We want to build a heavy-lift drone for forest thinning, battery powered. It hovers over the trees and lowers a felling tool on a line. The tool cuts a tree and holds on to it, and the drone flies both to the road. Contractors ask for this because machines on the ground crush roots and soil. We'd build about 20 a year, each to order for one customer. Every customer brings his own felling tool, about 60 kg, with its own battery and radio, hung by a soft sling. Repairs happen in a clearing with hand tools.

It has to lift 200 kg, tool included, and reach 20 m below itself. Running that length out or in shouldn't take more than half a minute, and the load mustn't spin on the way. I need seven minutes of loaded hover on a charge. One person must be able to change the batteries, so nothing over 15 kg to lift there. Keep it within 7 m across the rotors and 260 kg empty with batteries. It travels on a trailer, so taken apart no piece may be longer than 2.5 m or wider than 2 m. It lands on rough ground with the load already set down, and should take a firm landing on all its feet at twice its own weight. Think rain, and minus 10 to plus 25 °C.

On safety: the crew must be able to stop everything by hand at the machine and from a distance, but one broken wire in that stop system mustn't bring it down. If a motor quits in the air, they need to be able to drop the load and get the machine down. The winch must never be able to tie the drone to a stuck tree.

## Design

**What 200 kg on a line asks**

I budget 205 kg for the aircraft and 68 kW for loaded hover. My first sum of the pieces is heavier. Hub and cage are 40 kg, arms 31, motors 34, rotors 12.5, their inverters 4.5, legs 12, packs 74, winch 21 and avionics 3, together 232 kg. I therefore work the loads at 432 kg, or 4.24 kN, where hover needs an estimated 76 kW.

The cases that size the structure are full thrust with the load on, a 2 g landing without it, and a snagged hoist line.

**Six rotors inside seven metres**

With 140 mm between discs, a 7 m circle holds 24.9 m² of disc with four rotors, 23.6 m² with six and 21.2 m² with eight. Four lose because one stopped motor ends level flight, and each rotor would be 2.8 m long, too long for the trailer in one piece. Eight have less disc area and two more motors and arms to carry.

I take six rotors of 1.98 m, so that a complete rotor fits across the trailer. The span is 6.2 m and the disc area 18.5 m².

**Leaning the rotors to steer**

Upright rotors turn the aircraft only by their drag torque, 59 N·m each in hover. I lean them 17° sideways, in alternate directions. A rotor's 740 N then has a sideways part of 213 N, which at 2.12 m gives about 450 N·m. The price is 4 to 5% more thrust.

The lean comes from the angle at which each arm's seat is welded into the hub, so all six arms are the same.

**Motors and blades**

Each rotor sits directly on an outrunner with a 180 mm stator, rated 65 N·m and 100 N·m at peak. Loaded hover takes 59 N·m at 1,670 rpm. At 2,000 rpm it takes 88 N·m, and lift rises by (2,000/1,670)² = 1.43.

Blades are laminated ash, routed from both sides. At 120 of each hand a year this needs no moulds, and a new profile is only a new cutting path. A blade of about 0.6 kg with its centre at 0.45 m pulls 0.6 × 0.45 × 209² = 12 kN. Four bonded steel bushes of 10 mm in a 20 mm root carry that at 15 MPa. A dowel lets only the correct hand seat.

**Arms that come off the hub**

The arms are cones of 1.5 mm 5052 sheet, pressed in halves and welded. A straight tube of the root's diameter would weigh about 4.5 kg against 3.3, both before the cut for the motor. Carbon would be lighter still, but the 260 kg limit doesn't require it.

Full thrust puts 1.7 kN·m on the joint. On a bolted flange, six M6 screws on a 190 mm circle would each see 4 × 1,700/(6 × 0.19) = 6 kN, and would depend on tightening in the field. Instead the arm slides over a turned 6061 sleeve with two lands 207 mm apart, which carry 5 to 6 kN each in hover and up to 8 kN at full thrust. Twelve screws keep it on and hold its lean. Just beyond the joint the skin sees 1,400 N·m/43,000 mm³ = 33 MPa. The seams run along top and bottom, so I compare that with annealed 5052, about 90 MPa.

The hub roots are pressed from 2.5 mm sheet and welded to a 210 mm core tube. A 15 mm ring inside the core backs their upper welds.

**Three feet on rough ground**

Three feet stand without rocking; four would need a spring or a joint. Each foot ties two arm tips and the cage together with pinned struts. At 2 g a foot takes 232 × 9.81 × 2/3 = 1.5 kN and an upper strut about 1.1 kN. That strut, 40 × 1.5 mm and 1.75 m between pins, buckles at 7.5 kN. It rings at 35 Hz, just above the rotors' 33 Hz at top speed.

**Paying out 25 metres**

A single layer of 4 mm line on a 112 mm drum would need 25,000/(π × 112) × 4 = 284 mm of width. I wind about seven layers on a drum 60 mm wide between its flanges, and a ball screw carriage lays the turns. A load swung out by 15° pushes the carriage with 1,962 × sin 15° = 510 N; it is rated 700 N.

The payload asks 1,962 N × 0.056 m = 110 N·m. A 9 N·m servo motor through 15:1 gives 124 N·m after losses, and the 12 N·m brake holds 180. At the winch's 200 N·m peak the reducer sees 67 of its 110 N·m.

Two thin lines on their own reels steady the plate above the hook. The hook itself swivels, so the load can still turn. Load pins weigh the winch. Above 330 kg they block hoisting and the drive gives line. The hook has its own remote release.

**Packs that one person can change**

One battery would weigh 74 kg. Six packs weigh about 12.3 kg each, slide in on T-rails and plug in blind. A catch stops a drawn pack while it is still on its rail.

Cases are moulded in flame-retardant PC-ABS, because claws, cooler windows and plug seat all belong in one 2.5 mm wall. That takes four slides, which is a lot of tool for 120 a year. Lids and busbar box are sintered nylon. Plates are laser-cut; the arms' rings, the hinge pins and the sleeves are turned.

**Cables and stops**

Motor leads run in a conduit inside each arm, from an inverter in its root. Spare turns let the arm come off before it is unplugged.

Stop button, arming plug and remote stop each have a pole in two separate chains. Either chain holds the battery contactors in, and any of the three devices opens both.

**Assembly and service**

The cage floor takes forks, rails and busbars first, then the welded hub with its frames. Winch, instruments, arms, legs, packs and rotors follow. An arm comes off with twelve screws once its strut is unpinned. The bus fuses are behind three hatches, reached with the packs out.

**Check against the brief**

- Payload, 200 kg: to be tested. Calculated thrust has a factor of 1.43, but motor torque in hover has only 10% in hand, and 3% if the changes below bring the aircraft to 260 kg empty.
- Reach: met, 25 m of travel. Hoisting 20 m takes about 27 s, even at bare-drum speed and with the last metre at 0.2 m/s.
- Load not spinning: missed. The hook swivels, and at 20 m the steadying lines hold even the plate above it with only 2 × 50 N × 0.245 m × 0.015 m/20 m = 0.02 N·m. The load must hang, without a swivel, on two hoist lines 0.49 m apart, a bar and a sling to two points of the tool, with one release for both legs. With the 60 kg tool alone that gives 589 × 0.245²/20 = 1.8 N·m per radian against a twist, to be tested in the rotors' wash; the winch grows heavier.
- Seven minutes: met on energy. It uses 8.9 of 13.5 kWh, and at 260 kg empty 8.9 × (460/432)^1.5 = 9.7.
- Temperature: missed at 25 °C. The cooling estimate starts at 20 °C and ends at the cells' 55 °C limit, so a 25 °C day ends at 60 °C or shortens the flight. Each pack needs more cells or cooling within its spare 2.7 kg, to be worked out and tested at 260 kg empty, where the cells give off (460/432)³ = 1.2 times the heat. Minus 10 °C isn't shown: the modules have heaters, but their warm-up time and the energy left in cold cells must be worked out and tested.
- Rain: to be tested. Motors and arms are vented and drained, not sealed.
- Battery lift: met at 12.3 kg. Packs with more cells or cooling may come up to the 15 kg limit, and must be weighed.
- Span: met, 6.2 m.
- Empty mass: 205 kg budgeted and 232 kg summed, both under 260; to be weighed. Packs filled up to 15 kg would make it 248, which leaves 12 for the winch, line cutter and hand stops. At 260, hover takes 59 × 460/432 = 63 of the motors' 65 N·m.
- Trailer: met. The longest piece is an inner strut at 2.1 m, and the hub is 1.7 m across.
- Landing: struts and arms hold 2 g on three feet by calculation. The hub's welds then see about the same moment as at full thrust, partly sideways, so this is to be tested. On one foot alone the arm skin would reach about 100 MPa and yield. That is beyond the brief, which asks for 2 g on all feet. The parked hook clears flat ground by 8 mm, so it will rest on bumps.
- Stops: met from a distance, and one open lead changes nothing. Missed by hand: button and arming plug sit at the hub, inside the ring of turning rotors. Each foot needs a stop button on a boom that ends outside the rotors' reach, with a pole in each chain. A branch that presses it or tears it off would drop the aircraft, so the button needs a collar and the boom must yield, to be tested among branches.
- Motor failure: to be tested. Four balanced rotors lift 0.95 of the loaded weight, so the load must go, and heading control is then weak.
- Stuck tree: missed if a line or the plate above the hook catches in branches. The release hangs below them, and giving line ends at the knots in drum and reels, so the aircraft needs a cutter for all its lines. If only the load is stuck, the overload cut and the release are two separate ways out, to be tested. At the full 200 N·m a snag on a bare drum would reach 5.9 kN before the cut acts. The drive's torque limit therefore falls with each layer, from 200 N·m on the full drum to 120 on the bare one, or 120/0.034 = 3.5 kN. That still trips the cut, at 330 × 9.81 = 3.2 kN. The brake alone holds 180/0.034 = 5.3 kN there, which bends the hook's 8 mm pin to about 370 MPa. Stainless 303 would yield at about 240, so the pin is of quenched and tempered 42CrMo4, good for 900. All fork pins are, so that no soft one can end up in the hook. A snag at speed still needs a test.
- Repairs with hand tools: met by exchanging whole units. A rotor comes off with four screws, an arm with twelve and its strut's pin, a pack with one thumb screw. Welded and bonded parts go back to the workshop.
- Cost: not costed.

The hub's upper welds, estimated at 75 MPa at 1.5 times the loaded weight, need a load test first. So does the upper strut's narrow margin over rotor speed. Blade flutter, estimated to begin at 2,900 rpm, needs a run-up test.

**Open points**

Not yet in the model that follows:
- Hand stops, two-line hoist and line cutter, which hold up its release.
- More cells or cooling in the packs, which holds it up too.

design.py (build123d, millimetres) builds the pieces and their assembly, and ends with product, the parts list, where each made piece names the folder of its shop programs. Its other words: bodies: what moves as one, the first standing still; joins: how the copies of a body hold; joints: a tree, each at 0 in the pose drawn; couples: gears, screws, belts and cables; cables: drawn only; order: each copy with the way it comes from, and how far; show: about six seconds of the product at work; yearly: how many are made in a year; spec: the ratings, loads, sizes and flows of such a product; drives: what moves each axis; tools: tool points with their payload; balances: it walks, flies, swims or balances. Part 1 of 5:

FILE: design.py
"""Six-rotor tree-thinning aircraft with its winch and load hook."""
import functools
import math
from bisect import bisect

from build123d import *


# ---------------------------------------------------------------- layout
ARM_COUNT = 6
AZIMUTHS = [60 * k for k in range(ARM_COUNT)]
FOOT_AZIMUTHS = [330, 90, 210]
HUB_Z = 918                     # the six arm axes meet here
RISE = 14                       # of the arm axes
CANT = 17                       # each arm is rolled about its axis, away from its foot
SHELF_TILT = 10                 # of the motor shelf against the arm axis
ROTOR_R = 990
ROTOR_ANGLES = [5, 90, 100, 35, 0, 0]
FOOT_R = 2345
CLEARANCE = {3: 3.4, 4: 4.5, 5: 5.5, 6: 6.6, 8: 9}
PITCH = {3: 0.5, 4: 0.7, 5: 0.8, 6: 1, 8: 1.25}
SUNK_HEAD = {4: 8.96, 5: 11.2, 6: 13.44}            # ISO 10642
LEAD_IN, EDGE, SLOT_LEAD_IN = 0.5, 0.3, 1
TAPPING_D, TAPPING_PILOT = 3.5, 2.8
INSERT_L = 10                   # heat-set inserts, a millimetre larger than their thread

# ---------------------------------------------------------------- hub and arms
ARM_R, ARM_TAPER = 125, 0.034   # radius of the cone at the hub's centre, and its loss a millimetre
ROOT_WALL, ARM_WALL = 2.5, 1.5
SEAM_GAP = 0.09                 # each pressed half is trimmed so far short of its seams
ROOT_BLEND, ROOT_FLARE = 560, 12
SCOOP_DEPTH, SCOOP_ANGLE = 14, 17
JOINT_AT, MOTOR_AT, ARM_END = 600, 2185, 2345       # along the arm axis
CORE_D, CORE_WALL, CORE_H = 210, 3, 264
CORE_RING_T, CORE_OPENING = 10, 166
STIFFENER_T, STIFFENER_OPENING, STIFFENER_Z = 15, 160, 146                          # its middle above the hub's centre, behind the roots' upper welds
LOOM_HOLE, LOOM_R = 25, 78
WEB_T, WEB_HOLE, WEB_HOLE_AT = 3, 70, (165, 35)
LOAD_PLATE_T, LOAD_PLATE_R, LOBE_W = 6, 232, 36
AIR_HOLE, AIR_HOLE_R = 56, 172                      # drain the hub
ROOT_INLET, ROOT_INLETS_AT, ROOT_INLET_ANGLE = 30, (300, 350), 150                  # the inverter's air comes in under the root, above the pack
COLLAR_L, SPIGOT_L, SLEEVE_L, SLEEVE_WALL = 24, 20, 240, 2.5                        # the collar keeps the weld away from the lands
MOUTH_LAND, NOSE_LAND, LAND_PLAY = 198, 184, 0.12                                   # the arm's two rings slide onto these, greased, H8/f7
MOUTH_RING_L, NOSE_RING_L, RING_FLANGE, RING_GLUE = 36, 30, 2, 0.2                  # the glue line takes up the scatter of the welded skin
BAND_L, BAND_BORE, MOUTH_BAND, MOUTH_BORE = 24, 166, (10, 30), 178                  # thick bands for the screws
ARM_SCREWS_AT, ARM_SCREW_ANGLES = (JOINT_AT + sum(MOUTH_BAND) / 2, JOINT_AT + SLEEVE_L - BAND_L / 2), [30, 90, 150, 210, 270, 330]
INVERTER_RIB_AT, INVERTER_RIB_T = 880, 5
CONDUIT, CONDUIT_DROP, CONDUIT_SLOPE, CONDUIT_HOLE = (21.2, 16.8, -10, 1040), 62, 1.8, 21.7    # outside, bore, from, to
ARM_VENT, ARM_VENTS_AT, ARM_VENT_ANGLE = 22, (1930, 1970, 2010), 150                # let the inverter's air out, and drain the tip
MIDDLE_RIB_AT, OUTER_RIB_AT, RIB_T, RIB_WIDTH = 1420, 1900, 2, 22
INVERTER = (110, 70, 46)
INVERTER_FLANGE, INVERTER_HOLES = 4, [(x, y) for x in (-61, 61) for y in (-26, 26)]
DUCT, DUCTS_AT = (15, 56, 3), [(-42, 0), (42, 0)]   # the inverter's fans blow through its base
SHELF_DROP, SHELF_T, SEAT_T = 4, 6, 10
SHELF_INNER, SHELF_OUTER, SHELF_NOSE = (-128, 58), (120, 40), 150                   # x and half width; the round end
SHELF_SCREWS = [(-113, -38), (-113, 38), (113, -14), (113, 14)]
SEAT_WINDOW, SEAT_WINDOW_AT = (150, 76, 12), -22
SEAT_TONGUE, SEAT_FISHTAIL = 72, 40                 # the seat runs on into the closed tube
RAMP_AT, RAMP_ANGLE, RAMP_T = -136, 40, 2
PHASE_HOLE, PHASE_HOLE_AT = 20, -70
BARREL_D, BARREL_L, BARREL_DROP, BARREL_PIN_AT = 46, 90, 11, 35
SADDLE_R, BARREL_SCREW_Y, BARREL_SEAT, BARREL_COUNTERBORE = 52, 12, -26, 11
NUT_BLOCK_R, NUT_BLOCK_W, NUT_BLOCK_H, NUT_BLOCK_T = 48.5, 70, 24, 15

# ---------------------------------------------------------------- motor: z from the top of the shelf
BELL_D, BELL_FOOT, BELL_TOP, BELL_WEB, BOSS_D, BOSS_TOP = 202, 20, 66, 5, 72, 72
BELL_GROOVE = (55, 2, 1)                            # z, width, depth
BELL_WINDOWS = (6, 44, 86, 14, 6.5)                 # count, inner and outer radius, spoke, corner
MAGNET_OD, MAGNET_ID, MAGNET_Z = 196, 182, (23, 53)
STATOR_OD, STATOR_ID, STACK_Z, END_TURN, SLOTS = 180, 130, (24, 52), 6, 24
CARRIER_BASE_D, CARRIER_BASE_H, CARRIER_TOP = 100, 18, 50
CARRIER_WINDOWS = (8, 33, 61, 5, 5.5)
CARRIER_PCD, CARRIER_LIP = 84, 48
BEARING_BORE, BEARING_OD, BEARING_W, BEARING_Z = 30, 55, 13, (8, 33)                # 7006, back to back
INNER_RING_OD, OUTER_RING_ID = 37, 48
SHAFT_END, SHAFT_BORE, SHAFT_PITCH, FLANGE_D, FLANGE_T, PILOT_TOP = -2, 18, 1.5, 70, 9, 76
RELIEF = (6.5, 3, 27.6)                             # z, width, diameter
LOCKNUT_D, LOCKNUT_H = 45, 9    # KMK 6
SEAT_GRIP = 0.03                # N7 seat of the outer rings
CAP_PILOT, CAP_BORE, CAP_FOOT, CAP_FLOOR, CAP_TOP = 52, 34, -7, -2, 6
CAP_NOTCH, CAP_SCREW_Z, CAP_SCREW_PLAIN = (4.1, 4.5), 3.8, 14                       # width and depth; the screw that enters it, and its unthreaded way
WAVE_SPRING, WAVES, WAVE_NIP = (54.6, 49.4, 0.5), 4, 0.3                            # outside, bore, strip
ENCODER_D, ENCODER_HOLES, BOARD_T = 50, [(0, -21), (0, 21)], 1.6
HUB_PCD, MAGNET_SEAT = 54, 6.1

# ---------------------------------------------------------------- rotor
CONING = 4                      # lift and centrifugal pull balance at this angle
HUB_PLATE_T, HUB_PLATE_W, HUB_FLAT, HUB_BEND_R = 5, 72, 44, 20
HUB_WING, WING_TIP_W = 100, 54                      # long enough for a wooden root
HUB_PLATE_BORE, HUB_BOLT_HOLE, HUB_BLOCK_D = 30.3, 6.2, 70
ROOT_T, ROOT_W, BLADE_START = 20, 64, 6
BLADE_BOLTS, BLADE_HOLE, BLADE_BUSH = [(x, y) for x in (42, 80) for y in (-13, 13)], 10.1, (10, 6.1, ROOT_T - 0.2)
BLADE_KEY, BLADE_KEY_AT, BLADE_KEY_HOLE = (4, 8), (16, 5), (5, 4.5)                 # a dowel on the side of the nose lets only the right blade seat
BLADE_L = round(ROTOR_R - HUB_FLAT - BLADE_START)
CLAMP_L, TIP_R = 180, 24
BLADE_ROWS = [  # x, chord, thickness, pitch, camber in per cent, how far the thickness leans to the nose in per cent
    (0, ROOT_W, 32, 0, 0, 0), (95, ROOT_W, 30, 0, 0, 0), (CLAMP_L, 72, 18, 3, 0, 20), (270, 82, 18, 17, 3, 55), (450, 86, 15.5, 13, 3, 60),
    (700, 80, 12, 9, 3, 60), (BLADE_L + 10, 62, 8, 7, 3, 60)]

# ---------------------------------------------------------------- legs
UPPER_TUBE, INNER_TUBE = (40, 1.5), (25, 2)         # outside and wall
CROSS_PIN, CROSS_PIN_AT, CROSS_PIN_HOLE = 5, 30, 5.4                                # clocks each end in its tube, and backs the bond
EYE_D, TONGUE_T, TONGUE_L, END_L, PLUG_L, GLUE_GAP = 20, 12, 32, 50, 60, 0.2
PIN_D, PIN_PLAY, PIN_HEAD, CLIP_GROOVE, CLIP_T = 8, 0.04, (12, 3), 7, 0.9           # groove for DIN 6799 7
SLOT_W, FOOT_SLOT_W, FORK_W, PIN_MOUTH = 12.2, 12.15, 26, 9.6
FOOT_D, PAD_T, SOLE_T, FOOT_H = 130, 5, 7, 52
FOOT_PIN_RADII, FOOT_PIN_Z, FOOT_FORK_L, FOOT_SLOT_Z = (30, 48, 30), 41, 24, 27
FORK_L, FORK_H, FORK_BASE, FORK_PIN, FORK_SCREWS, FORK_R = 44, 48, 15, 37, (-12, 12), 278
KEEPER_AT, KEEPER_T, LOAD_PIN_HEAD = 14, 3, (14, 8)                                 # the flag that clocks a load pin

# ---------------------------------------------------------------- battery cage and packs
FLOOR_Z, FLOOR_T, FLOOR_FLAT, FLOOR_CORNER = 618, 5, 320, 60
FLOOR_WINDOW, FLOOR_WINDOW_AT = (110, 44, 12), (222, 52)
CAGE_H, FRAME_T, FRAME_RADII, FRAME_POST, FRAME_CHORDS = 226, 12, (190, 320), 14, (10, 12)
FRAME_BOLT_R, FRAME_BRACE, FRAME_THREAD, CLINCH_HOLE = 205, 10, 15, 8.7
PACK_IN, PACK_OUT, PACK_W, PACK_H, PACK_SEAM, PACK_WALL, PACK_CORNER = 149, 405, 163, 222, 182, 2.5, 6
PACK_DRAFT, SLIDE_DRAFT, GROOVE_DRAFT = 0.5, 1, 3
FOAM_T, FOAM_GAP, SEAL_WASHER, SEAL_GAP = 3, 2, (9, 4, 1), 0.8                      # seals, free and as fitted
PACK_LUGS, LUG_DROP = (PACK_IN + 16, PACK_OUT - 10), 8
GRIP_TOP, GRIP_DEPTH, STRAP_BOSS_D = 156, 36, 11    # the room for a hand behind the strap
MODULE, MODULE_AT, MODULE_Y, TERMINAL = (170, 76, 190), (279, 11), 39, (-70, 12, 3)
COOLER, COOLER_Z, COOLER_FINS = (140, 130, 3), 100, (44, 3, 0.5, 20)                # count, pitch, thickness and height of its fins
COOLER_FLANGE, COOLER_LAND, COOLER_PLAY, COOLER_SEAL = (160, 150, 2), 2, 1, 8       # the gasket's land beyond the base, the window's room a side, the gasket's width
FAN, FAN_SHIFT, FAN_SLOTS = (120, 17), 4, (5, 22, 7.5, 6)                           # its guard's slots: count, first radius, pitch and width
FAN_LEAD_AT, FAN_LEAD_HOLE = (182, 140), 9
BURST_VENT, BURST_HOLE, BURST_VENT_AT = (30, 3), 24, (342, 44)
CONTACTOR_AT, CONTACTOR_EARS, CONTACTOR_PILOT = (172, 42, 22), 24, 12
MONITOR, MONITOR_AT = (12, 70, 64), (188, -MODULE_Y, 135)
PLUG_X, PLUG_Z, PLUG_BODY, PLUG_NOSE, PLUG_EARS = 150, 94, (56, 24), (44, 16, 23), 35
PLUG_FLOAT, PLUG_END_GAP = 1.2, 1
STRAP_W, STRAP_T, STRAP_SCREW_Z = 62, 3, (15, 152)
RAIL_ENDS, RAIL_HEAD, RAIL_STEM, RAIL_H, RAIL_LIP, RAIL_PLAY = (165, PACK_OUT), 44, 32, 8, 4, 0.3
RAIL_SCREWS, CLAW_L, CLAW_NOSE = (185, 305), 40, 1.2
LOCK_L, LOCK_NOTCH = 16, 6.4
CATCH_AT, CATCH_PIN, CATCH_STROKE, PACK_DRAW = (300, 62), 5, 6, 110                 # a drawn pack stops on its catch, still over the rail
BOX_FLAT, BOX_WALL, BOX_LIP, BAR_Z, BAR_T = 138, 3, 6, 22, 5
BOX_SCREWS = (135, [30, 150, 270])
MINUS_BAR, PLUS_BAR_R, FUSE_R, PLUS_FIX_R = (73, 91), 58, 45, 23
FUSE, SMALL_FUSE = (20, 44), (12, 34)
LUG_T, LUG_REACH, LUG_H, LUG_PAIR = 1.5, 9, 14, 13
HATCH, HATCH_Z, HATCH_COVER, HATCH_T, HATCH_SEAL = (104, 96, 8), 165, (134, 108, 4), 3, 5
HATCH_SCREWS = [(x, y) for x in (-61, 61) for y in (-30, 30)]
WINCH_LOOM_AT = (20, 118)
ARMING_AZIMUTH, ARMING_R, PANEL_HOLE = 330, 390, 16.3

# ---------------------------------------------------------------- winch: x to the right, y up, z to the front of the drum's centre
DRUM_Z, LINE_D, LINE_R, HOIST = 478, 4, 58, 25000
DRUM_FLANGE_D, DRUM_CORE_D, DRUM_FLANGE_T, BAY_W, BAY_FILLET = 132, 64, 9, 60, 2
ANCHOR_AT, ANCHOR_HOLE, KNOT_HOLE, KNOT_SEAT = (-22, -20), 5, 10, 2
CHEEK_AT, CHEEK_T, CHEEK_HALF, CHEEK_SHOULDER = 41, 12, 135, -14
HANGER_X, HANGER_HOLE = 115, 8.2                    # the winch hangs on four load pins
HANGER_T, HANGER_PAD = 11, (25, 14)                 # the lugs are faced on both sides, so far inward and down from their pins
TIE_D, TIE_SEAT, TIE_THREAD, UPPER_TIES = 12, 3, 14, (113, 62)
DRUM_SHAFT_D, DRUM_BEARING_OD, DRUM_BEARING_W, DRUM_BOSS_D = 25, 42, 9, 30          # 6905
GEAR_MODULE, PINION_TEETH, WHEEL_TEETH, BACKLASH, REDUCER_RATIO = 2.5, 22, 66, 0.15, 5
GEAR_CENTRES = GEAR_MODULE * (PINION_TEETH + WHEEL_TEETH) / 2
WHEEL_Z, PINION_Z, WHEEL_END, WHEEL_HUB_D = (58, 70), (57, 71), 100, 42
GUARD_GAP, GUARD_WALL, GUARD_T, GUARD_H, GUARD_SCREWS = 3, 2.5, 2, 20, [(90, -36), (90, 36), (-20, 93)]
WHEEL_WINDOWS, PULLER_R, PULLER_HOLE = (6, 30, 70, 10, 6.5), 27, 5.5
KEY_W, KEY_H, KEYSEAT, DRUM_KEY_L, WHEEL_KEY_L, WHEEL_KEY_AT = 8, 7, 4, 63, 45, 74.5    # DIN 6885
KEYWAY_PLAY = 0.07              # D10 in the hubs
REDUCER_D, REDUCER_L, REDUCER_FLANGE_T, REDUCER_PILOT, PILOT_SEAT, REDUCER_PCD = 80, 108, 12, 60, 4, 70
OUTPUT_D, OUTPUT_KEY, OUTPUT_COLLAR, OUTPUT_L, OUTPUT_KEY_L, OUTPUT_WAY = 20, 6, 4, 40, 28, 40
WINCH_MOTOR_D, WINCH_MOTOR_L, WINCH_FLANGE, WINCH_FLANGE_T, WINCH_MOTOR_PCD = 126, 104, 130, 10, 145
WINCH_ROTOR, WINCH_SHAFT_D, WINCH_SHAFT_KEY = (80, 60), 19, 6
BRAKE_D, BRAKE_L, BRAKE_PCD, BRAKE_DISC, BRAKE_HUB = 102, 45, 90, (76, 7), (30, 20)
ROLLER_D, ROLLER_GAP, ROLLER_DROP, ROLLER_PLAY, ROLLER_BUSH = 32, 6, 75, 0.3, (14, 15)              # wrapped bush, ISO 3547
SIDE_ROLLER_D, SIDE_ROLLER_DROP, SIDE_ROLLER_GAP, CHEEK_FOOT = 24, 104, 5, (30, 88) # the cheek's half width under the rollers, and its drop
STAGE, STAGE_AT, STAGE_MOTOR, STAGE_STROKE = (50, 130, 22), (125, -74, -10), (40, 60), 60    # the level wind's ball screw stage
STAGE_BASE, STAGE_SCREW_X, STAGE_THREAD = 6, (-15, 15), 12
SLIDER, SLIDER_SCREWS, SLIDER_PLAY = (40, 46, 10), [(x, y) for x in (-12.5, 12.5) for y in (-15, 15)], 0.1
CARRIAGE_W, CARRIAGE_L, CARRIAGE_H, CARRIAGE_STEP, CARRIAGE_LUG = 60, 76, 20, 4, (48, 12)
ROLLER_WINDOW, CLIP_WINDOW = (44, 64, 5.5), (12, 56, 5.5)
LIMIT_PIVOT, LIMIT_CASE, LIMIT_SCREWS = -44, (40, 16, 16), [(14, 0), (27, 0)]
LIMIT_KNEE, LIMIT_WIRE, LIMIT_TRAVEL = (6, -22), 3, 10                              # of the lever, from its pivot
WEIGHT, WEIGHT_EDGE, WEIGHT_GAP, WEIGHT_LIFT = (45, 14, 12), 1.5, 8, 100            # outside, bore and height; it hangs so far above the parked line plate
LANYARD_D, LANYARD_HOLE, LANYARD_R = 1.5, 2.5, 12
SHUNT, SHUNT_AT, SHUNT_EAR_T = (70, 40, 24), (78, 115), 4                           # under the cage floor, which takes its heat
WINCH_DRIVE, WINCH_DRIVE_AT, AMPLIFIER, AMPLIFIER_AT, EAR = (86, 60, 42), (-18, 12), (56, 30, 20), (106, 92), (12, 3)
CAMERA, CAMERA_AT, CAMERA_SCREWS = (44, 76, 40), (171, 0), [(0, -6), (0, 22)]
END_WASHER = (32, 3)
STEADY_LINE_D, REEL_AT = 2, (48, -81, 568)
REEL_D, REEL_CORE_D, REEL_BAY, REEL_FLANGE_T, REEL_COIL_D = 80, 40, 40, 4, 72
REEL_BORE, REEL_WEB, REEL_PILOT, REEL_PCD, REEL_ANCHOR = 30, 5, 8, 18, 3
SERVO_D, SERVO_L, SERVO_OUTPUT, SERVO_PCD = 69, 34, (28, 10, 2), 50                 # its output flange: diameter, length, and how far it stands out
BRACKET_W, BRACKET_T, BRACKET_DROP, BRACKET_FOOT, BRACKET_SCREWS = 56, 4, 26, 30, [(-18, 20), (18, 20)]
SHEAVE_R, SHEAVE_D, SHEAVE_ROOT, SHEAVE_W = 245, 40, 32, 11.8
SHEAVE_BUSH = 10                # outside and length of a wrapped bush, ISO 3547
HOOK_Z, HOOK_PIN_DROP, RELEASE_D, RELEASE_L = 210, 34, 32, 110
LINE_PLATE_T, LINE_PLATE_TOP = 10, 19               # as rolled, it enters the hook's fork with room
LINE_EYES, LINE_EYE_D, LINE_EYE_FLARE, HOOK_EYE_D = [(-15, -2), (0, 6), (15, -2)], 7, 11, 8.6

# ---------------------------------------------------------------- instrument stack
LID_D, LID_T, LID_SKIRT, LID_PCD = 222, 6, 16, 186
LID_PILOT_L, WELD_ROOM = 4, 3                                                       # below its pilot the skirt stands off the core ring's weld
CONVERTER, CONVERTER_Y, CONVERTER_SCREWS = (100, 48, 24), 39, (-40, 40)
STOP_BOARD_D, STOP_BOARD_PCD, BOARD_POST = 124, 114, 10
STACK_POSTS = [(x, y) for x in (-78, 78) for y in (-45, 45)]
DAMPER, DECK_T, LOWER_POST, UPPER_POST = (16, 25), 3, 42, 35
LOWER_DECK, MIDDLE_DECK, TOP_DECK = (224, 130, 30), (256, 196, 60), (176, 112, 10)
DECK_HOLE, DECK_HOLE_AT, KEY_HOLE = 20, (-7, 0), 10
AVIONICS, AVIONICS_WALL, AVIONICS_BOSS = (108, 108, 76), 3, 47
CONTROL_BOARD, CONTROL_BOARD_HOLES, CONTROL_BOARD_Z = (80, 80), [(x, y) for x in (-35, 35) for y in (-35, 35)], 14
GLAND_Z = 36
MAST_D, MAST_L, WHIP_AT, WHIP_L, WHIP_LEAN = 12, 90, 38, 174, 45
# Boxed units on the decks: size, middle on the deck, and the x and y of each of their two screws
RADIO = ((36, 90, 28), (-40, 0), [(0, -30), (0, 30)])
COMPUTER = ((56, 100, 34), (35, 0), [(0, -35), (0, 35)])
STEREO = ((88, 26, 24), (0, -76), [(-25, 0), (25, 0)])
RECEIVER = ((70, 36, 20), (0, 72), [(-25, 0), (25, 0)])
BACKUP = ((44, 76, 28), (36, 0), [(0, -25), (0, 25)])
REMOTE_STOP = ((36, 64, 24), (-50, 0), [(0, -20), (0, 20)])
STOP_BUTTON_AT = (64, -74)
# Sockets on the boards
ENCODER_SOCKET = (-14, 0)
STOP_SOCKETS = {"converter A": (-35, 14), "converter B": (-35, -14), "trunk A": (-12, 35), "trunk B": (-12, -35), "winch": (12, 0),
                "button A": (14, 37), "button B": (14, -37), "remote A": (28, 24), "remote B": (28, -24), "arming A": (37, 8), "arming B": (37, -8)}
SUPPLY_PEGS, SUPPLY_PEG_HOLE = [(-6.2, -3.2), (6.2, -3.2)], 3       # of each converter's socket, a two-way Mega-Fit
PACK_SIGNAL_AT, ARM_SIGNAL_AT = (54, -10), (54, 10)     # in each bay
CONTROL_SOCKETS = {"trunk A": (-18, -34), "trunk B": (2, -34), "receiver": (-7, 33), "computer": (35, 4), "radio": (-35, 4), "backup": (35, -16)}
CONTROL_BOARD_WAY, BOARD_CORNER = 16, 3

UP = (Align.CENTER, Align.CENTER, Align.MIN)
DOWN = (Align.CENTER, Align.CENTER, Align.MAX)
FLIP = Rot(180, 0, 0)


# ================================================================ frames
def polar(radius, angle):
    return radius * math.cos(math.radians(angle)), radius * math.sin(math.radians(angle))


def circle_of(diameter, count, start=0):
    return [polar(diameter / 2, start + 360 * k / count) for k in range(count)]


def point(frame, x=0, y=0, z=0):
    return (frame * Pos(x, y, z)).position


def way(frame, x=0, y=0, z=1):
    return (point(frame, x, y, z) - frame.position).normalized()


def arm_radius(along):
    return ARM_R - ARM_TAPER * along


TAPER_ANGLE = math.degrees(math.atan(ARM_TAPER))
ALONG_ARM = Rot(0, 90, 0) * Rot(0, 0, 90)           # z along the arm, x across it, y up
ROOT_AXIS = Rot(0, -RISE, 0)
SHELF = Pos(MOTOR_AT, 0, -SHELF_DROP) * Rot(0, SHELF_TILT, 0)
SEAT = SHELF * Pos(0, 0, -SHELF_T - SEAT_T)
RAMP = SEAT * Pos(RAMP_AT, 0, SEAT_T) * Rot(0, RAMP_ANGLE, 0)
KEEL = Pos(MOTOR_AT, 0, -arm_radius(MOTOR_AT)) * Rot(0, -TAPER_ANGLE, 0)            # on the arm's underside, below the motor
HANDS = [(-1) ** (k + 1) for k in range(ARM_COUNT)]                                 # -1: turns clockwise from above, foot on the -y side
ROOTS = [Pos(0, 0, HUB_Z) * Rot(0, 0, a) for a in AZIMUTHS]
ARMS = [root * ROOT_AXIS * Rot(hand * CANT, 0, 0) for root, hand in zip(ROOTS, HANDS)]
MOTORS = [arm * SHELF for arm in ARMS]
ROTORS = [motor * Rot(0, 0, a) for motor, a in zip(MOTORS, ROTOR_ANGLES)]
FEET = [Rot(0, 0, a) * Pos(FOOT_R, 0, 0) for a in FOOT_AZIMUTHS]
FOOT_OF_ARM = [0, 1, 1, 2, 2, 0]
CAGE = Pos(0, 0, FLOOR_Z)
BAYS_OF_CAGE = [CAGE * Rot(0, 0, a) for a in AZIMUTHS]
UNDER_FLOOR = FLOOR_Z - FLOOR_T
ROOF_Z = FLOOR_Z + CAGE_H
CORE_Z = ROOF_Z + LOAD_PLATE_T
LID_Z = CORE_Z + CORE_H + CORE_RING_T
LOWER_DECK_Z = LID_Z + LID_T + DAMPER[1]
MIDDLE_DECK_Z = LOWER_DECK_Z + DECK_T + LOWER_POST
TOP_DECK_Z = MIDDLE_DECK_Z + DECK_T + UPPER_POST
AVIONICS_Z = TOP_DECK_Z + DECK_T
AERIAL_Z = AVIONICS_Z + AVIONICS[2] + DECK_T
LOOM_Z = HUB_Z + CORE_D / 2 * math.tan(math.radians(RISE))
INNER_POSTS, OUTER_POSTS, FRAME_BOLTS = (circle_of(2 * r, ARM_COUNT, 30) for r in (*FRAME_RADII, FRAME_BOLT_R))
STOP_BOARD_HOLES = circle_of(STOP_BOARD_PCD, ARM_COUNT, 30)
WINCH = Pos(-LINE_R, 0, DRUM_Z) * Rot(90, 0, 0)
PINION = WINCH * Pos(GEAR_CENTRES, 0, 0)
CHEEK_TOP = UNDER_FLOOR - FORK_BASE - 4 - DRUM_Z
STAGE_SEAT = WINCH * Pos(STAGE_AT) * Rot(90, 0, 0)  # z down, y to the front
CARRIAGE = Pos(0, 0, DRUM_Z - SIDE_ROLLER_DROP)
SIDES = [Rot(0, 0, 180), Location()]                # left and right
STRUT_FORKS = [Rot(0, 0, a) * Pos(FORK_R, 0, UNDER_FLOOR) * Rot(0, 180, 0) for a in FOOT_AZIMUTHS]
SHEAVE_FORKS = [side * Pos(SHEAVE_R, REEL_AT[1], UNDER_FLOOR) * FLIP for side in SIDES]
WINCH_FORKS = [side * Pos(x, CHEEK_AT + CHEEK_T / 2, UNDER_FLOOR) * FLIP for side in SIDES for x in (-HANGER_X, HANGER_X)]
REELS = [side * Pos(*REEL_AT) * Rot(90, 0, 0) for side in SIDES]
ON_SHUNT = Pos(*SHUNT_AT, UNDER_FLOOR) * Rot(0, 0, 90) * FLIP
FORK_AXLE = Pos(0, 0, FORK_PIN) * Rot(90, 0, 0)
HOOK = Pos(0, 0, HOOK_Z) * Rot(90, 0, 0)

BARREL_PINS = [point(arm * KEEL, 0, hand * BARREL_PIN_AT, -BARREL_DROP) for arm, hand in zip(ARMS, HANDS)]
SPLAY = point(FEET[0].inverse(), *BARREL_PINS[0])
FORK_ANGLES = [math.degrees(math.atan2(SPLAY.Y, SPLAY.X)), 180, -math.degrees(math.atan2(SPLAY.Y, SPLAY.X))]
FOOT_FORKS = [Rot(0, 0, a) * Pos(r, 0, 0) for a, r in zip(FORK_ANGLES, FOOT_PIN_RADII)]
FOOT_AXLES = [fork * Pos(0, 0, FOOT_PIN_Z) * Rot(math.copysign(90, a), 0, 0) for fork, a in zip(FOOT_FORKS, FORK_ANGLES)]
UPPER_FOOT_AXLES = [FEET[f] * FOOT_AXLES[1 + hand] for f, hand in zip(FOOT_OF_ARM, HANDS)]
SLANT = point((ARMS[0] * KEEL).inverse(), *UPPER_FOOT_AXLES[0].position) - Vector(0, 0, -BARREL_DROP)
SLOT_ANGLE = math.degrees(math.atan2(-SLANT.X, -SLANT.Z))                           # the barrel's slots lie in the struts' planes
BARREL_AXLES = {hand: Pos(0, hand * BARREL_PIN_AT, -BARREL_DROP) * Rot(0, 90 + SLOT_ANGLE, 0) for hand in (-1, 1)}
UPPER_STRUTS = [(arm * KEEL * BARREL_AXLES[hand], low) for arm, hand, low in zip(ARMS, HANDS, UPPER_FOOT_AXLES)]
INNER_STRUTS = [(fork * FORK_AXLE, foot * FOOT_AXLES[1]) for fork, foot in zip(STRUT_FORKS, FEET)]
UPPER_STRUT_L, INNER_STRUT_L = ((s[0][0].position - s[0][1].position).length - 2 * END_L for s in (UPPER_STRUTS, INNER_STRUTS))


def eye_frame(axle, other):
    """A strut end on its pin: z along the strut, x along the pin."""
    return Plane(axle.position, x_dir=way(axle), z_dir=other.position - axle.position).location


def tube_frame(axle, other):
    """A strut's tube, with its cross holes midway between the directions of its two pins."""
    near, far = way(axle), way(other)
    return Plane(axle.position, x_dir=near + far * math.copysign(1, near.dot(far)), z_dir=other.position - axle.position).location * Pos(0, 0, END_L)


# ================================================================ sketches and features that pieces share
def half_section(points):
    """The (r, z) outline of a turned piece."""
    with BuildSketch(Plane.XZ) as section:
        with BuildLine():
            Polyline(*points, close=True)
        make_face()
    return section.sketch


def ring_outline(outer, inner, low, high, edge=0):
    a, b = inner / 2, outer / 2
    if not edge:
        return [(a, low), (b, low), (b, high), (a, high)]
    return [(a + edge, low), (b - edge, low), (b, low + edge), (b, high - edge), (b - edge, high), (a + edge, high), (a, high - edge), (a, low + edge)]


def spoke_window(count, inner, outer, spoke, corner):
    """One of the windows between straight spokes, about +x."""
    with BuildSketch() as window:
        Circle(outer)
        Circle(inner, mode=Mode.SUBTRACT)
        with Locations((spoke / 2 / math.sin(math.pi / count), 0)):
            Polygon((0, 0), polar(2 * outer, -180 / count), polar(2 * outer, 180 / count), align=None, mode=Mode.INTERSECT)
        fillet(window.vertices(), corner)
    return window.sketch


def holes(places, diameter, top=0, depth=None, countersink=None):
    """Holes down from the height top: through, or blind to a depth."""
    with Locations(*[(x, y, top) for x, y in places]):
        if depth:
            Cylinder(diameter / 2, depth, align=DOWN, mode=Mode.SUBTRACT)
        else:
            Cylinder(diameter / 2, 600, mode=Mode.SUBTRACT)
        if countersink:
            Cone(0, countersink / 2, countersink / 2, align=DOWN, mode=Mode.SUBTRACT)


def tapped(frames, size, depth):
    """Blind threads down the -z of each frame, with the tap drill three pitches deeper."""
    core = (size - PITCH[size]) / 2
    with Locations(*frames):
        Cylinder(size / 2, depth, align=DOWN, mode=Mode.SUBTRACT)
        Cylinder(core, depth + 3 * PITCH[size], align=DOWN, mode=Mode.SUBTRACT)


def mouths(frames, diameter):
    """Countersinks and lead-ins down the -z of each frame."""
    with Locations(*frames):
        Cone(0, diameter / 2, diameter / 2, align=DOWN, mode=Mode.SUBTRACT)


def flared_slots(frames, length, width, depth):
    """Open slots along the x of each frame and down its -z, with a lead-in."""
    half, flare = width / 2, SLOT_LEAD_IN
    with BuildSketch(*[Plane(frame * ALONG_ARM) for frame in frames]) as section:
        Polygon((-half, -depth), (half, -depth), (half, -flare), (half + 2 * flare, flare), (-half - 2 * flare, flare), (-half, -flare), align=None)
    extrude(section.sketch, length / 2, both=True, mode=Mode.SUBTRACT)


def block(x0, x1, width, z0, z1, y=0, mode=Mode.ADD):
    with Locations(((x0 + x1) / 2, y, z0)):
        Box(x1 - x0, width, z1 - z0, align=UP, mode=mode)


def disc(diameter, low, high, mode=Mode.ADD):
    with Locations((0, 0, low)):
        Cylinder(diameter / 2, high - low, align=UP, mode=mode)


def smooth(rows, x):
    """The row at x on curves that pass through the given rows and never overshoot them."""
    rates = [[(v - u) / (b[0] - a[0]) for u, v in zip(a, b)] for a, b in zip(rows, rows[1:])]
    slopes = [rates[0], *([2 * p * q / (p + q) if p * q > 0 else 0 for p, q in zip(a, b)] for a, b in zip(rates, rates[1:])), rates[-1]]
    k = min(max(bisect([r[0] for r in rows], x) - 1, 0), len(rows) - 2)
    h = rows[k + 1][0] - rows[k][0]
    t = (x - rows[k][0]) / h
    return [(1 + 2 * t) * (1 - t) ** 2 * a + t * (1 - t) ** 2 * h * p + t * t * (3 - 2 * t) * b + t * t * (t - 1) * h * q
            for a, b, p, q in zip(rows[k], rows[k + 1], slopes[k], slopes[k + 1])]


# ================================================================ hub
def root_point(station, angle):
    """The skin of a hub root, from its top seam (0) to its bottom seam (180). The sections fan out from the mitre with the next root to square across the arm."""
    fan = max(1 - station / ROOT_BLEND, 0)
    turn = math.radians(min(max(angle, 0), 180))
    side, up = math.sin(turn) - math.radians(max(-angle, angle - 180, 0)), math.cos(turn)
    swell = ROOT_FLARE * fan ** 4 * side - SCOOP_DEPTH * math.sin(math.pi * fan / 2) ** 2 * math.exp(-((angle - 90) / SCOOP_ANGLE) ** 2)
    across, high = fan ** 2 * math.tan(math.radians(60)) / math.cos(math.radians(RISE)), fan ** 2 * math.tan(math.radians(RISE))
    slant = across * side + high * up
    along = (station + across * swell + slant * ARM_R) / (1 + slant * ARM_TAPER)
    return point(ROOT_AXIS, along, arm_radius(along) * side + swell, arm_radius(along) * up)


def root_section(station, wall, skirt):
    """A flat section of the root, a wall inside the skin, that runs a skirt of degrees past both seams."""
    top, side, bottom = (root_point(station, a) for a in (0, 90, 180))
    square = (side - top).cross(bottom - top).normalized()
    points = []
    for k in range(25):
        angle = -skirt + (180 + 2 * skirt) * k / 24
        skin = root_point(station, angle)
        inward = (root_point(station + 1, angle) - skin).cross(root_point(station, angle + 0.1) - root_point(station, angle - 0.1)).normalized()
        inward = (inward - square * inward.dot(square)) * math.copysign(1, inward.dot((top + bottom) / 2 - skin))
        points.append(skin + inward * wall / inward.dot(inward))
    return Wire([Edge.make_spline(points, parameters=list(range(25))), Edge.make_line(points[-1], points[0])])


@functools.cache
def root_body(wall=0, skirt=6):
    return Solid.make_loft([root_section(-10 + (JOINT_AT + 30) * k / 12, wall, skirt) for k in range(13)])


def on_root(station, angle):
    """A frame on the root's skin, with z inward."""
    skin = root_point(station, angle)
    return Plane(skin, z_dir=(root_point(station, angle + 0.1) - skin).cross(root_point(station + 1, angle) - skin)).location


ROOT_INLETS = [on_root(station, ROOT_INLET_ANGLE) for station in ROOT_INLETS_AT]


@functools.cache
def make_root_shell_left():
    skin, room = root_body(), root_body(ROOT_WALL, 8)
    with BuildPart() as shell:
        add(skin)
        add(room, mode=Mode.SUBTRACT)
        split(bisect_by=Plane.XZ.offset(-SEAM_GAP), keep=Keep.BOTTOM)
        split(bisect_by=Plane.XZ.rotated((0, 0, 30)).offset(SEAM_GAP), keep=Keep.TOP)
        split(bisect_by=Plane(ROOT_AXIS * ALONG_ARM).offset(JOINT_AT - COLLAR_L), keep=Keep.BOTTOM)
        split(bisect_by=Plane.XY.offset(CORE_Z - HUB_Z), keep=Keep.TOP)
        Cylinder(CORE_D / 2, 600, mode=Mode.SUBTRACT)
        with Locations(*ROOT_INLETS):
            Cylinder(ROOT_INLET / 2, 16, mode=Mode.SUBTRACT)
    return shell.part


def make_root_shell_right():
    left = make_root_shell_left()
    with BuildPart() as shell:
        add(left)
        mirror(about=Plane.XZ, mode=Mode.REPLACE)
    return shell.part


def make_hub_web():
    """Stands in the mitre between two roots and backs their seam"""
    inside = Face(root_section(0, ROOT_WALL + 0.6, 0.5))
    outline = Plane.XZ.rotated((0, 0, 30)).to_local_coords(inside)
    with BuildPart() as web:
        with BuildSketch():
            add(outline)
            with Locations((CORE_D / 2, CORE_Z - HUB_Z)):
                Rectangle(400, 400, align=Align.MIN, mode=Mode.INTERSECT)
            with Locations(WEB_HOLE_AT):
                Circle(WEB_HOLE / 2, mode=Mode.SUBTRACT)
        extrude(amount=WEB_T, dir=(0, 0, 1))
    return web.part


LOOM_MOUTHS = [Rot(0, 0, a) * Pos(CORE_D / 2, 0, LOOM_Z - CORE_Z) * Rot(0, 90, 0) for a in AZIMUTHS]


def make_core_tube():
    with BuildPart() as core:
        Cylinder(CORE_D / 2, CORE_H, align=UP)
        Cylinder(CORE_D / 2 - CORE_WALL, CORE_H, align=UP, mode=Mode.SUBTRACT)
        with Locations(*LOOM_MOUTHS):
            Cylinder(LOOM_HOLE / 2, 20, mode=Mode.SUBTRACT)
    return core.part


def make_core_stiffener():
    """Takes the thrust of the roots' crowns across the core. At 1.5 times the loaded weight their welds bear 75 MPa, and the core 45"""
    with BuildPart() as ring:
        Cylinder(CORE_D / 2 - CORE_WALL - SEAM_GAP, STIFFENER_T)
        holes([(0, 0)], STIFFENER_OPENING)
    return ring.part


LID_SCREWS = circle_of(LID_PCD, 6)


def make_core_ring():
    with BuildPart() as ring:
        Cylinder(CORE_D / 2, CORE_RING_T, align=UP)
        holes([(0, 0)], CORE_OPENING)
        holes(LID_SCREWS, 5)
    return ring.part


def make_load_plate():
    """Floor of the hub and roof of the battery cage."""
    with BuildPart() as plate:
        with BuildSketch() as outline:
            Circle(LOAD_PLATE_R)
            for angle in (30, 90, 150):
                SlotCenterToCenter(2 * FRAME_RADII[1], LOBE_W, rotation=angle)
            SlotCenterPoint(polar(FRAME_RADII[1], ARMING_AZIMUTH), polar(ARMING_R, ARMING_AZIMUTH), LOBE_W)
            fillet([v for v in outline.vertices() if abs(Vector(v).length - LOAD_PLATE_R) < 0.1 and abs(v.Y) > 1], 30)
        extrude(amount=LOAD_PLATE_T)
        holes(OUTER_POSTS, CLEARANCE[6])
        holes(FRAME_BOLTS, CLINCH_HOLE)
        holes(circle_of(2 * LOOM_R, ARM_COUNT), LOOM_HOLE)
        holes(circle_of(2 * AIR_HOLE_R, ARM_COUNT), AIR_HOLE)
        holes([polar(ARMING_R, ARMING_AZIMUTH)], PANEL_HOLE)
        holes(STOP_BOARD_HOLES, 3)
    return plate.part


MOUTH_LAND_R, NOSE_LAND_R = (MOUTH_LAND - LAND_PLAY) / 2, (NOSE_LAND - LAND_PLAY) / 2
NOSE_RING_AT = SLEEVE_L - NOSE_RING_L
SLEEVE_CONE = [(NOSE_LAND_R, NOSE_RING_AT - 2), (MOUTH_LAND_R - 1, MOUTH_RING_L + 3)]


def sleeve_radius(z):
    """On the cone between the two lands, which stays clear of the arm."""
    (r0, z0), (r1, z1) = SLEEVE_CONE
    return r0 + (r1 - r0) * (z - z0) / (z1 - z0)


JOINT_R, COLLAR_R = arm_radius(JOINT_AT), arm_radius(JOINT_AT - COLLAR_L)
SPIGOT_R, SLEEVE_FOOT = round(COLLAR_R - ROOT_WALL - 0.2, 1), -COLLAR_L - SPIGOT_L
SLEEVE_NOSE = [(NOSE_LAND_R - 1, SLEEVE_L), (NOSE_LAND_R, SLEEVE_L - 3), *SLEEVE_CONE, (MOUTH_LAND_R, MOUTH_RING_L), (MOUTH_LAND_R, 0), (JOINT_R, 0), (COLLAR_R, -COLLAR_L)]
SLEEVE_TAIL = [(SPIGOT_R - 1, SLEEVE_FOOT), (SPIGOT_R, SLEEVE_FOOT + 1), (SPIGOT_R, -COLLAR_L), (COLLAR_R, -COLLAR_L)]
SLEEVE_RECESS = [(MOUTH_BORE / 2, MOUTH_BAND[1]), *[(sleeve_radius(MOUTH_BAND[1] + 24) - SLEEVE_WALL, MOUTH_BAND[1] + z) for z in (16, 24)], (NOSE_LAND_R - SLEEVE_WALL, SLEEVE_CONE[0][1])]
SLEEVE_MOUTH = [(SPIGOT_R - SLEEVE_WALL, SLEEVE_FOOT), (SPIGOT_R - SLEEVE_WALL, -COLLAR_L / 2), (MOUTH_BORE / 2, MOUTH_BAND[0])]
SLEEVE_BORE = SLEEVE_MOUTH + SLEEVE_RECESS + [(BAND_BORE / 2, SLEEVE_L - BAND_L), (BAND_BORE / 2, SLEEVE_L)]
SLEEVE = Pos(JOINT_AT, 0, 0) * ALONG_ARM


def on_arm(along, angle):
    """A frame on the arm's skin, so many degrees from its top seam."""
    return Rot(-angle, 0, 0) * Pos(along, 0, arm_radius(along)) * Rot(0, TAPER_ANGLE, 0)


ARM_SCREW_SEATS = [on_arm(x, a) for a in ARM_SCREW_ANGLES for x in ARM_SCREWS_AT]
LEFT_SCREW_SEATS = ARM_SCREW_SEATS[:len(ARM_SCREW_SEATS) // 2]
SLEEVE_SEATS = [SLEEVE.inverse() * seat for seat in ARM_SCREW_SEATS]
MOUTH_SEATS, NOSE_SEATS = SLEEVE_SEATS[::2], SLEEVE_SEATS[1::2]
ARM_VENTS = [on_arm(x, ARM_VENT_ANGLE) for x in ARM_VENTS_AT]


def make_root_sleeve():
    """Carries an arm, which comes off for the road. Its two lands take the moment, 6 kN each, and its collar is the stop; the screws only keep the arm on, so that any arm fits any sleeve"""
    with BuildPart() as sleeve:
        revolve(half_section(SLEEVE_NOSE + SLEEVE_TAIL[-2::-1] + SLEEVE_BORE), Axis.Z)
        with Locations(*SLEEVE_SEATS):
            Cylinder(3, 20, align=DOWN, mode=Mode.SUBTRACT)
    return sleeve.part


def ring_radius(z):
    return arm_radius(JOINT_AT + z) - ARM_WALL - RING_GLUE


# Outside and bore, each from the end that enters the arm first.
MOUTH_RING = ([(ring_radius(MOUTH_RING_L), MOUTH_RING_L), (ring_radius(RING_FLANGE), RING_FLANGE), (JOINT_R, RING_FLANGE), (JOINT_R, 0)],
              [(MOUTH_LAND / 2, MOUTH_RING_L), (MOUTH_LAND / 2, 1), (MOUTH_LAND / 2 + 1, 0)])
NOSE_RING = ([(ring_radius(z), z) for z in (SLEEVE_L, NOSE_RING_AT)], [(NOSE_LAND / 2, SLEEVE_L), (NOSE_LAND / 2, NOSE_RING_AT + 1), (NOSE_LAND / 2 + 1, NOSE_RING_AT)])


def arm_ring(outside, bore, seats):
    """Both rings of an arm sit on one setting mandrel, pinned through their holes, while they are bonded into the welded skin"""
    with BuildPart() as ring:
        revolve(half_section(outside + bore[::-1]), Axis.Z)
        with Locations(*seats):
            Cylinder(CLEARANCE[6] / 2, 20, align=DOWN, mode=Mode.SUBTRACT)
    return ring.part


def make_mouth_ring():
    return arm_ring(*MOUTH_RING, MOUTH_SEATS)


def make_nose_ring():
    return arm_ring(*NOSE_RING, NOSE_SEATS)


# ================================================================ arm: x along its axis
def arm_cone(start, end, wall=0):
    return Solid.make_cone(arm_radius(start) - wall, arm_radius(end) - wall, end - start, Plane((start, 0, 0), x_dir=(0, 0, -1), z_dir=(1, 0, 0)))


@functools.cache
def make_arm_shell_left():
    with BuildPart() as shell:
        add(arm_cone(JOINT_AT + RING_FLANGE + RING_GLUE, ARM_END - 25))
        add(arm_cone(JOINT_AT - 1, ARM_END, ARM_WALL), mode=Mode.SUBTRACT)
        split(bisect_by=Plane.XZ.offset(-SEAM_GAP), keep=Keep.BOTTOM)
        with BuildSketch(Plane(SEAT * Rot(90, 0, 0))):
            step, (back, top) = SHELF_INNER[0], polar(150, 180 - RAMP_ANGLE)
            Polygon((step, 0), (200, 0), (200, SEAT_T + top), (RAMP_AT + back, SEAT_T + top), (RAMP_AT, SEAT_T), (step, SEAT_T), align=None)
        extrude(amount=100, both=True, mode=Mode.SUBTRACT)
        with Locations(*LEFT_SCREW_SEATS, KEEL * Pos(0, BARREL_SCREW_Y, 0)):
            Cylinder(CLEARANCE[6] / 2, 16, mode=Mode.SUBTRACT)
        with Locations(*ARM_VENTS):
            Cylinder(ARM_VENT / 2, 16, mode=Mode.SUBTRACT)
    return shell.part


def make_arm_shell_right():
    left = make_arm_shell_left()
    with BuildPart() as shell:
        add(left)
        mirror(about=Plane.XZ, mode=Mode.REPLACE)
    return shell.part


def rib_radius(at, thickness):
    return round(arm_radius(at + thickness) - ARM_WALL - 0.05, 1)


def conduit_at(along):
    return 0, (along - INVERTER_RIB_AT) * math.tan(math.radians(CONDUIT_SLOPE)) - CONDUIT_DROP

def ducts(at=(0, 0)):
    with BuildSketch() as windows:
        with Locations(*[(at[0] + x, at[1] + y) for x, y in DUCTS_AT]):
            RectangleRounded(*DUCT)
    extrude(windows.sketch, 100, both=True, mode=Mode.SUBTRACT)


def make_inverter_rib():
    """Carries the inverter, and shuts the arm so that all air from hub to tip passes its fins"""
    with BuildPart() as rib:
        Cylinder(rib_radius(INVERTER_RIB_AT, INVERTER_RIB_T), INVERTER_RIB_T, align=UP)
        holes([conduit_at(INVERTER_RIB_AT + INVERTER_RIB_T / 2)], CONDUIT_HOLE)
        ducts()
        holes(INVERTER_HOLES, 4)
    return rib.part


def ring_rib(at):
    with BuildPart() as rib:
        Cylinder(rib_radius(at, RIB_T), RIB_T, align=UP)
        with BuildSketch() as opening:
            Circle(round(rib_radius(at, RIB_T) - RIB_WIDTH))
            with Locations(conduit_at(at)):
                Circle(CONDUIT_HOLE / 2 + 7, mode=Mode.SUBTRACT)
            fillet([v for v in opening.vertices() if v.Y < conduit_at(at)[1] + 12], 4)
        extrude(amount=RIB_T, mode=Mode.SUBTRACT)
        holes([conduit_at(at)], CONDUIT_HOLE)
    return rib.part


def make_middle_rib():
    return ring_rib(MIDDLE_RIB_AT)


def make_outer_rib():
    return ring_rib(OUTER_RIB_AT)


def shelf_outline():
    (x0, y0), (x1, y1) = SHELF_INNER, SHELF_OUTER
    with BuildSketch() as outline:
        with BuildLine():
            Polyline((x1, y1), (x0, y0), (x0, -y0), (x1, -y1))
            ThreePointArc((x1, -y1), (SHELF_NOSE, 0), (x1, y1))
        make_face()
        fillet(outline.vertices(), 4)
    return outline.sketch


def tongue_edge(x):
    """Where the seat's top face meets the inside of the arm."""
    along, _, height = point(SEAT, x, 0, SEAT_T)
    return x, math.sqrt((arm_radius(along) - ARM_WALL - 0.05) ** 2 - height ** 2)


def make_motor_seat():
    """Closes the arm's open half. Its tongue is welded to both walls inside the whole tube, and ends in a fishtail, so that the section changes gently."""
    edge = [tongue_edge(SHELF_INNER[0] - SEAT_TONGUE * k / 2) for k in range(3)]
    other = [(x, -y) for x, y in edge]
    with BuildPart() as seat:
        with BuildSketch():
            with BuildLine():
                for points in (edge, other):
                    ThreePointArc(*points)
                Line(edge[0], other[0])
                Line(edge[-1], other[-1])
            make_face()
            with Locations((edge[-1][0], 0)):
                Circle(SEAT_FISHTAIL, mode=Mode.SUBTRACT)
        extrude(amount=SEAT_T, dir=(0, 0, 1))
        extrude(shelf_outline(), SEAT_T, dir=(0, 0, 1))
        with BuildSketch():
            with Locations((SEAT_WINDOW_AT, 0)):
                RectangleRounded(*SEAT_WINDOW)
        extrude(amount=SEAT_T, mode=Mode.SUBTRACT)
        holes(SHELF_SCREWS, 6)
    return seat.part


def make_ramp():
    """Closes the arm where it steps down to the shelf."""
    cut = Plane(RAMP).to_local_coords(arm_cone(OUTER_RIB_AT, MOTOR_AT))
    with BuildPart() as ramp:
        with BuildSketch():
            add(Face.make_rect(400, 400) & cut)
            Rectangle(200, 200, align=(Align.MAX, Align.CENTER), mode=Mode.INTERSECT)
        extrude(amount=RAMP_T, dir=(0, 0, 1))
    return ramp.part


CARRIER_SCREWS = circle_of(CARRIER_PCD, 4, 45)


def make_motor_shelf():
    with BuildPart() as shelf:
        extrude(shelf_outline(), SHELF_T, dir=(0, 0, 1))
        holes([(0, 0)], CAP_PILOT + 0.6)
        holes(CARRIER_SCREWS, CLEARANCE[8])
        holes(SHELF_SCREWS, CLEARANCE[6])
        holes([(PHASE_HOLE_AT, 0)], PHASE_HOLE)
    return shelf.part


BARREL_SCREWS = [(0, -BARREL_SCREW_Y), (0, BARREL_SCREW_Y)]
BARREL_SLOT_AT = BARREL_PIN_AT - EYE_D / 2 - 2
BARREL_OUTLINE = [(BARREL_D / 2 - 2, BARREL_L / 2), (BARREL_D / 2, BARREL_L / 2 - 2), (BARREL_D / 2, 2 - BARREL_L / 2), (BARREL_D / 2 - 2, -BARREL_L / 2)]


def make_strut_barrel():
    """Slotted at both ends, so that it serves left and right arms. Its axis is y; the saddle lies on +z."""
    with BuildPart() as barrel:
        with BuildSketch():
            Polygon((0, BARREL_L / 2), (0, -BARREL_L / 2), *BARREL_OUTLINE[::-1], align=None)
        revolve(axis=Axis.Y)
        with Locations(Pos(0, 0, BARREL_DROP + SADDLE_R) * Rot(0, 90, 0)):
            Cylinder(SADDLE_R, 2 * BARREL_D, mode=Mode.SUBTRACT)
        for hand, axle in BARREL_AXLES.items():
            pin = Pos(0, 0, BARREL_DROP) * axle
            with Locations(pin):
                Cylinder(PIN_D / 2, 2 * BARREL_D, mode=Mode.SUBTRACT)
            mouths([pin * Pos(0, 0, BARREL_D / 2)], PIN_MOUTH)
            flared_slots([pin * Pos(0, hand * (BARREL_L / 2 - BARREL_PIN_AT), 0) * Rot(-hand * 90, 0, 0)], 2 * BARREL_D, SLOT_W, BARREL_L / 2 - BARREL_SLOT_AT)
        holes(BARREL_SCREWS, CLEARANCE[6])
        holes(BARREL_SCREWS, BARREL_COUNTERBORE, BARREL_SEAT + BARREL_DROP, 20)
    return barrel.part


def make_nut_block():
    """Bonded into the arm's keel, above the barrel"""
    with BuildPart() as block:
        with BuildSketch():
            with Locations((0, NUT_BLOCK_R)):
                Circle(NUT_BLOCK_R)
            Rectangle(NUT_BLOCK_W, 2 * NUT_BLOCK_H, mode=Mode.INTERSECT)
        extrude(amount=NUT_BLOCK_T)
        with Locations(*[Pos(y, 0, NUT_BLOCK_T / 2) * Rot(90, 0, 0) for _, y in BARREL_SCREWS]):
            Cylinder(3, 100, mode=Mode.SUBTRACT)
    return block.part


def make_inverter():
    """Case on a flange, with a finned air duct at each end and its sockets on top"""
    length, width, height = INVERTER
    with BuildPart() as inverter:
        Box(length + 24, width, INVERTER_FLANGE, align=UP)
        Box(length, width, height - 6, align=UP)
        ducts()
        with Locations(*DUCTS_AT):
            Box(2, width, height, align=UP)
        with Locations((0, -18, height - 6), (0, 18, height - 6)):
            Box(48, 16, 6, align=UP)
        holes(INVERTER_HOLES, CLEARANCE[4])
    return inverter.part


# ================================================================ motor
STATOR_SEAT_R = STATOR_ID / 2
CARRIER_TAIL = [(CARRIER_BASE_D / 2 - 1, 0), (CARRIER_BASE_D / 2, 1), (CARRIER_BASE_D / 2, CARRIER_BASE_H + 2), (STATOR_SEAT_R + 2, CARRIER_BASE_H + 2), (STATOR_SEAT_R + 2, STACK_Z[0])]
CARRIER_NOSE = [(STATOR_SEAT_R - 1.03, CARRIER_TOP), (STATOR_SEAT_R - 0.03, CARRIER_TOP - 1), (STATOR_SEAT_R - 0.03, STACK_Z[0]), (STATOR_SEAT_R + 2, STACK_Z[0])]
BEARINGS_TOP = BEARING_Z[1] + BEARING_W
SEAT_R = (BEARING_OD - SEAT_GRIP) / 2
CARRIER_BORE = [(SEAT_R + 1, 0), (SEAT_R, 1), (SEAT_R, BEARINGS_TOP), (CARRIER_LIP / 2, BEARINGS_TOP), (CARRIER_LIP / 2, CARRIER_TOP)]
CAP_SCREW = Pos(CARRIER_BASE_D / 2, 0, CAP_SCREW_Z) * Rot(0, 90, 0)


def make_stator_carrier():
    """Bearing housing and stator seat, joined by eight cooling spokes. The locknut's grub screw is reached through the cross hole, whose screw then clocks the cap."""
    with BuildPart() as carrier:
        revolve(half_section(CARRIER_TAIL + CARRIER_NOSE[-2::-1] + CARRIER_BORE[::-1]), Axis.Z)
        with BuildSketch(Plane.XY.offset(CARRIER_BASE_H)):
            with PolarLocations(0, CARRIER_WINDOWS[0]):
                add(CARRIER_WINDOW)
        extrude(amount=CARRIER_TOP, mode=Mode.SUBTRACT)
        holes(CARRIER_SCREWS, 8)
        with Locations(CAP_SCREW):
            Cylinder(CLEARANCE[4] / 2, CAP_SCREW_PLAIN, align=DOWN, mode=Mode.SUBTRACT)
            Cylinder(2, CARRIER_BASE_D / 2, align=DOWN, mode=Mode.SUBTRACT)
    return carrier.part


CARRIER_WINDOW, BELL_WINDOW, WHEEL_WINDOW = (spoke_window(*sizes) for sizes in (CARRIER_WINDOWS, BELL_WINDOWS, WHEEL_WINDOWS))
BELL_CEILING = BELL_TOP - BELL_WEB
BELL_OUTSIDE = [(BOSS_D / 2 - 1, BOSS_TOP), (BOSS_D / 2, BOSS_TOP - 1), (BOSS_D / 2, BELL_TOP), (BELL_D / 2 - 4, BELL_TOP), (BELL_D / 2, BELL_TOP - 4)]
BELL_SKIRT = [(BELL_D / 2 - LEAD_IN, BELL_FOOT), (BELL_D / 2, BELL_FOOT + LEAD_IN), (BELL_D / 2, BELL_TOP - 4)]
BELL_INSIDE = [(MAGNET_OD / 2 + 1.03, BELL_FOOT), (MAGNET_OD / 2 + 0.03, BELL_FOOT + 1), (MAGNET_OD / 2 + 0.03, MAGNET_Z[1]), (MAGNET_OD / 2 - 3, MAGNET_Z[1]),
               (MAGNET_OD / 2 - 3, BELL_CEILING), (BEARING_BORE / 2 + LEAD_IN, BELL_CEILING), (BEARING_BORE / 2, BELL_CEILING + LEAD_IN), (BEARING_BORE / 2, BOSS_TOP)]
HUB_SCREWS, BELL_SCREWS = circle_of(HUB_PCD, 4, 45), circle_of(HUB_PCD, 2, 90)


def make_bell():
    with BuildPart() as bell:
        revolve(half_section(BELL_OUTSIDE + BELL_SKIRT[-2::-1] + BELL_INSIDE), Axis.Z)
        z, width, depth = BELL_GROOVE
        revolve(half_section(ring_outline(BELL_D + 2, BELL_D - 2 * depth, z, z + width)), Axis.Z, mode=Mode.SUBTRACT)
        with BuildSketch(Plane.XY.offset(BELL_CEILING)):
            with PolarLocations(0, BELL_WINDOWS[0]):
                add(BELL_WINDOW)
        extrude(amount=BELL_WEB, mode=Mode.SUBTRACT)
        holes(HUB_SCREWS, CLEARANCE[8])
        holes(BELL_SCREWS, CLEARANCE[5], BOSS_TOP, countersink=SUNK_HEAD[5])
    return bell.part


FLANGE_Z = BELL_CEILING - FLANGE_T
SHAFT_R, PILOT_R = BEARING_BORE / 2, BEARING_BORE / 2 - 0.02
SHAFT_TAIL = [(SHAFT_R - 1.2, SHAFT_END), (SHAFT_R, SHAFT_END + 1.2), (SHAFT_R, BEARINGS_TOP), (INNER_RING_OD / 2 - 0.5, BEARINGS_TOP),
              (INNER_RING_OD / 2 - 0.5, FLANGE_Z), (FLANGE_D / 2 - LEAD_IN, FLANGE_Z), (FLANGE_D / 2, FLANGE_Z + LEAD_IN), (FLANGE_D / 2, BELL_CEILING)]
SHAFT_NOSE = [(PILOT_R - 1, PILOT_TOP), (PILOT_R, PILOT_TOP - 1), (PILOT_R, BELL_CEILING), (FLANGE_D / 2, BELL_CEILING)]
SHAFT_BORE_END = 14


def make_motor_shaft():
    """Hollow from the top; its closed end carries the encoder's magnet"""
    with BuildPart() as shaft:
        revolve(half_section([(0, SHAFT_END)] + SHAFT_TAIL + SHAFT_NOSE[-2::-1] + [(0, PILOT_TOP)]), Axis.Z)
        z, width, diameter = RELIEF
        revolve(half_section(ring_outline(BEARING_BORE + 2, diameter, z, z + width)), Axis.Z, mode=Mode.SUBTRACT)
        holes([(0, 0)], SHAFT_BORE, PILOT_TOP, PILOT_TOP - SHAFT_BORE_END)
        holes([(0, 0)], MAGNET_SEAT, SHAFT_END + 1, 1)
        holes(HUB_SCREWS, 8)
        holes(BELL_SCREWS, 5)
    return shaft.part
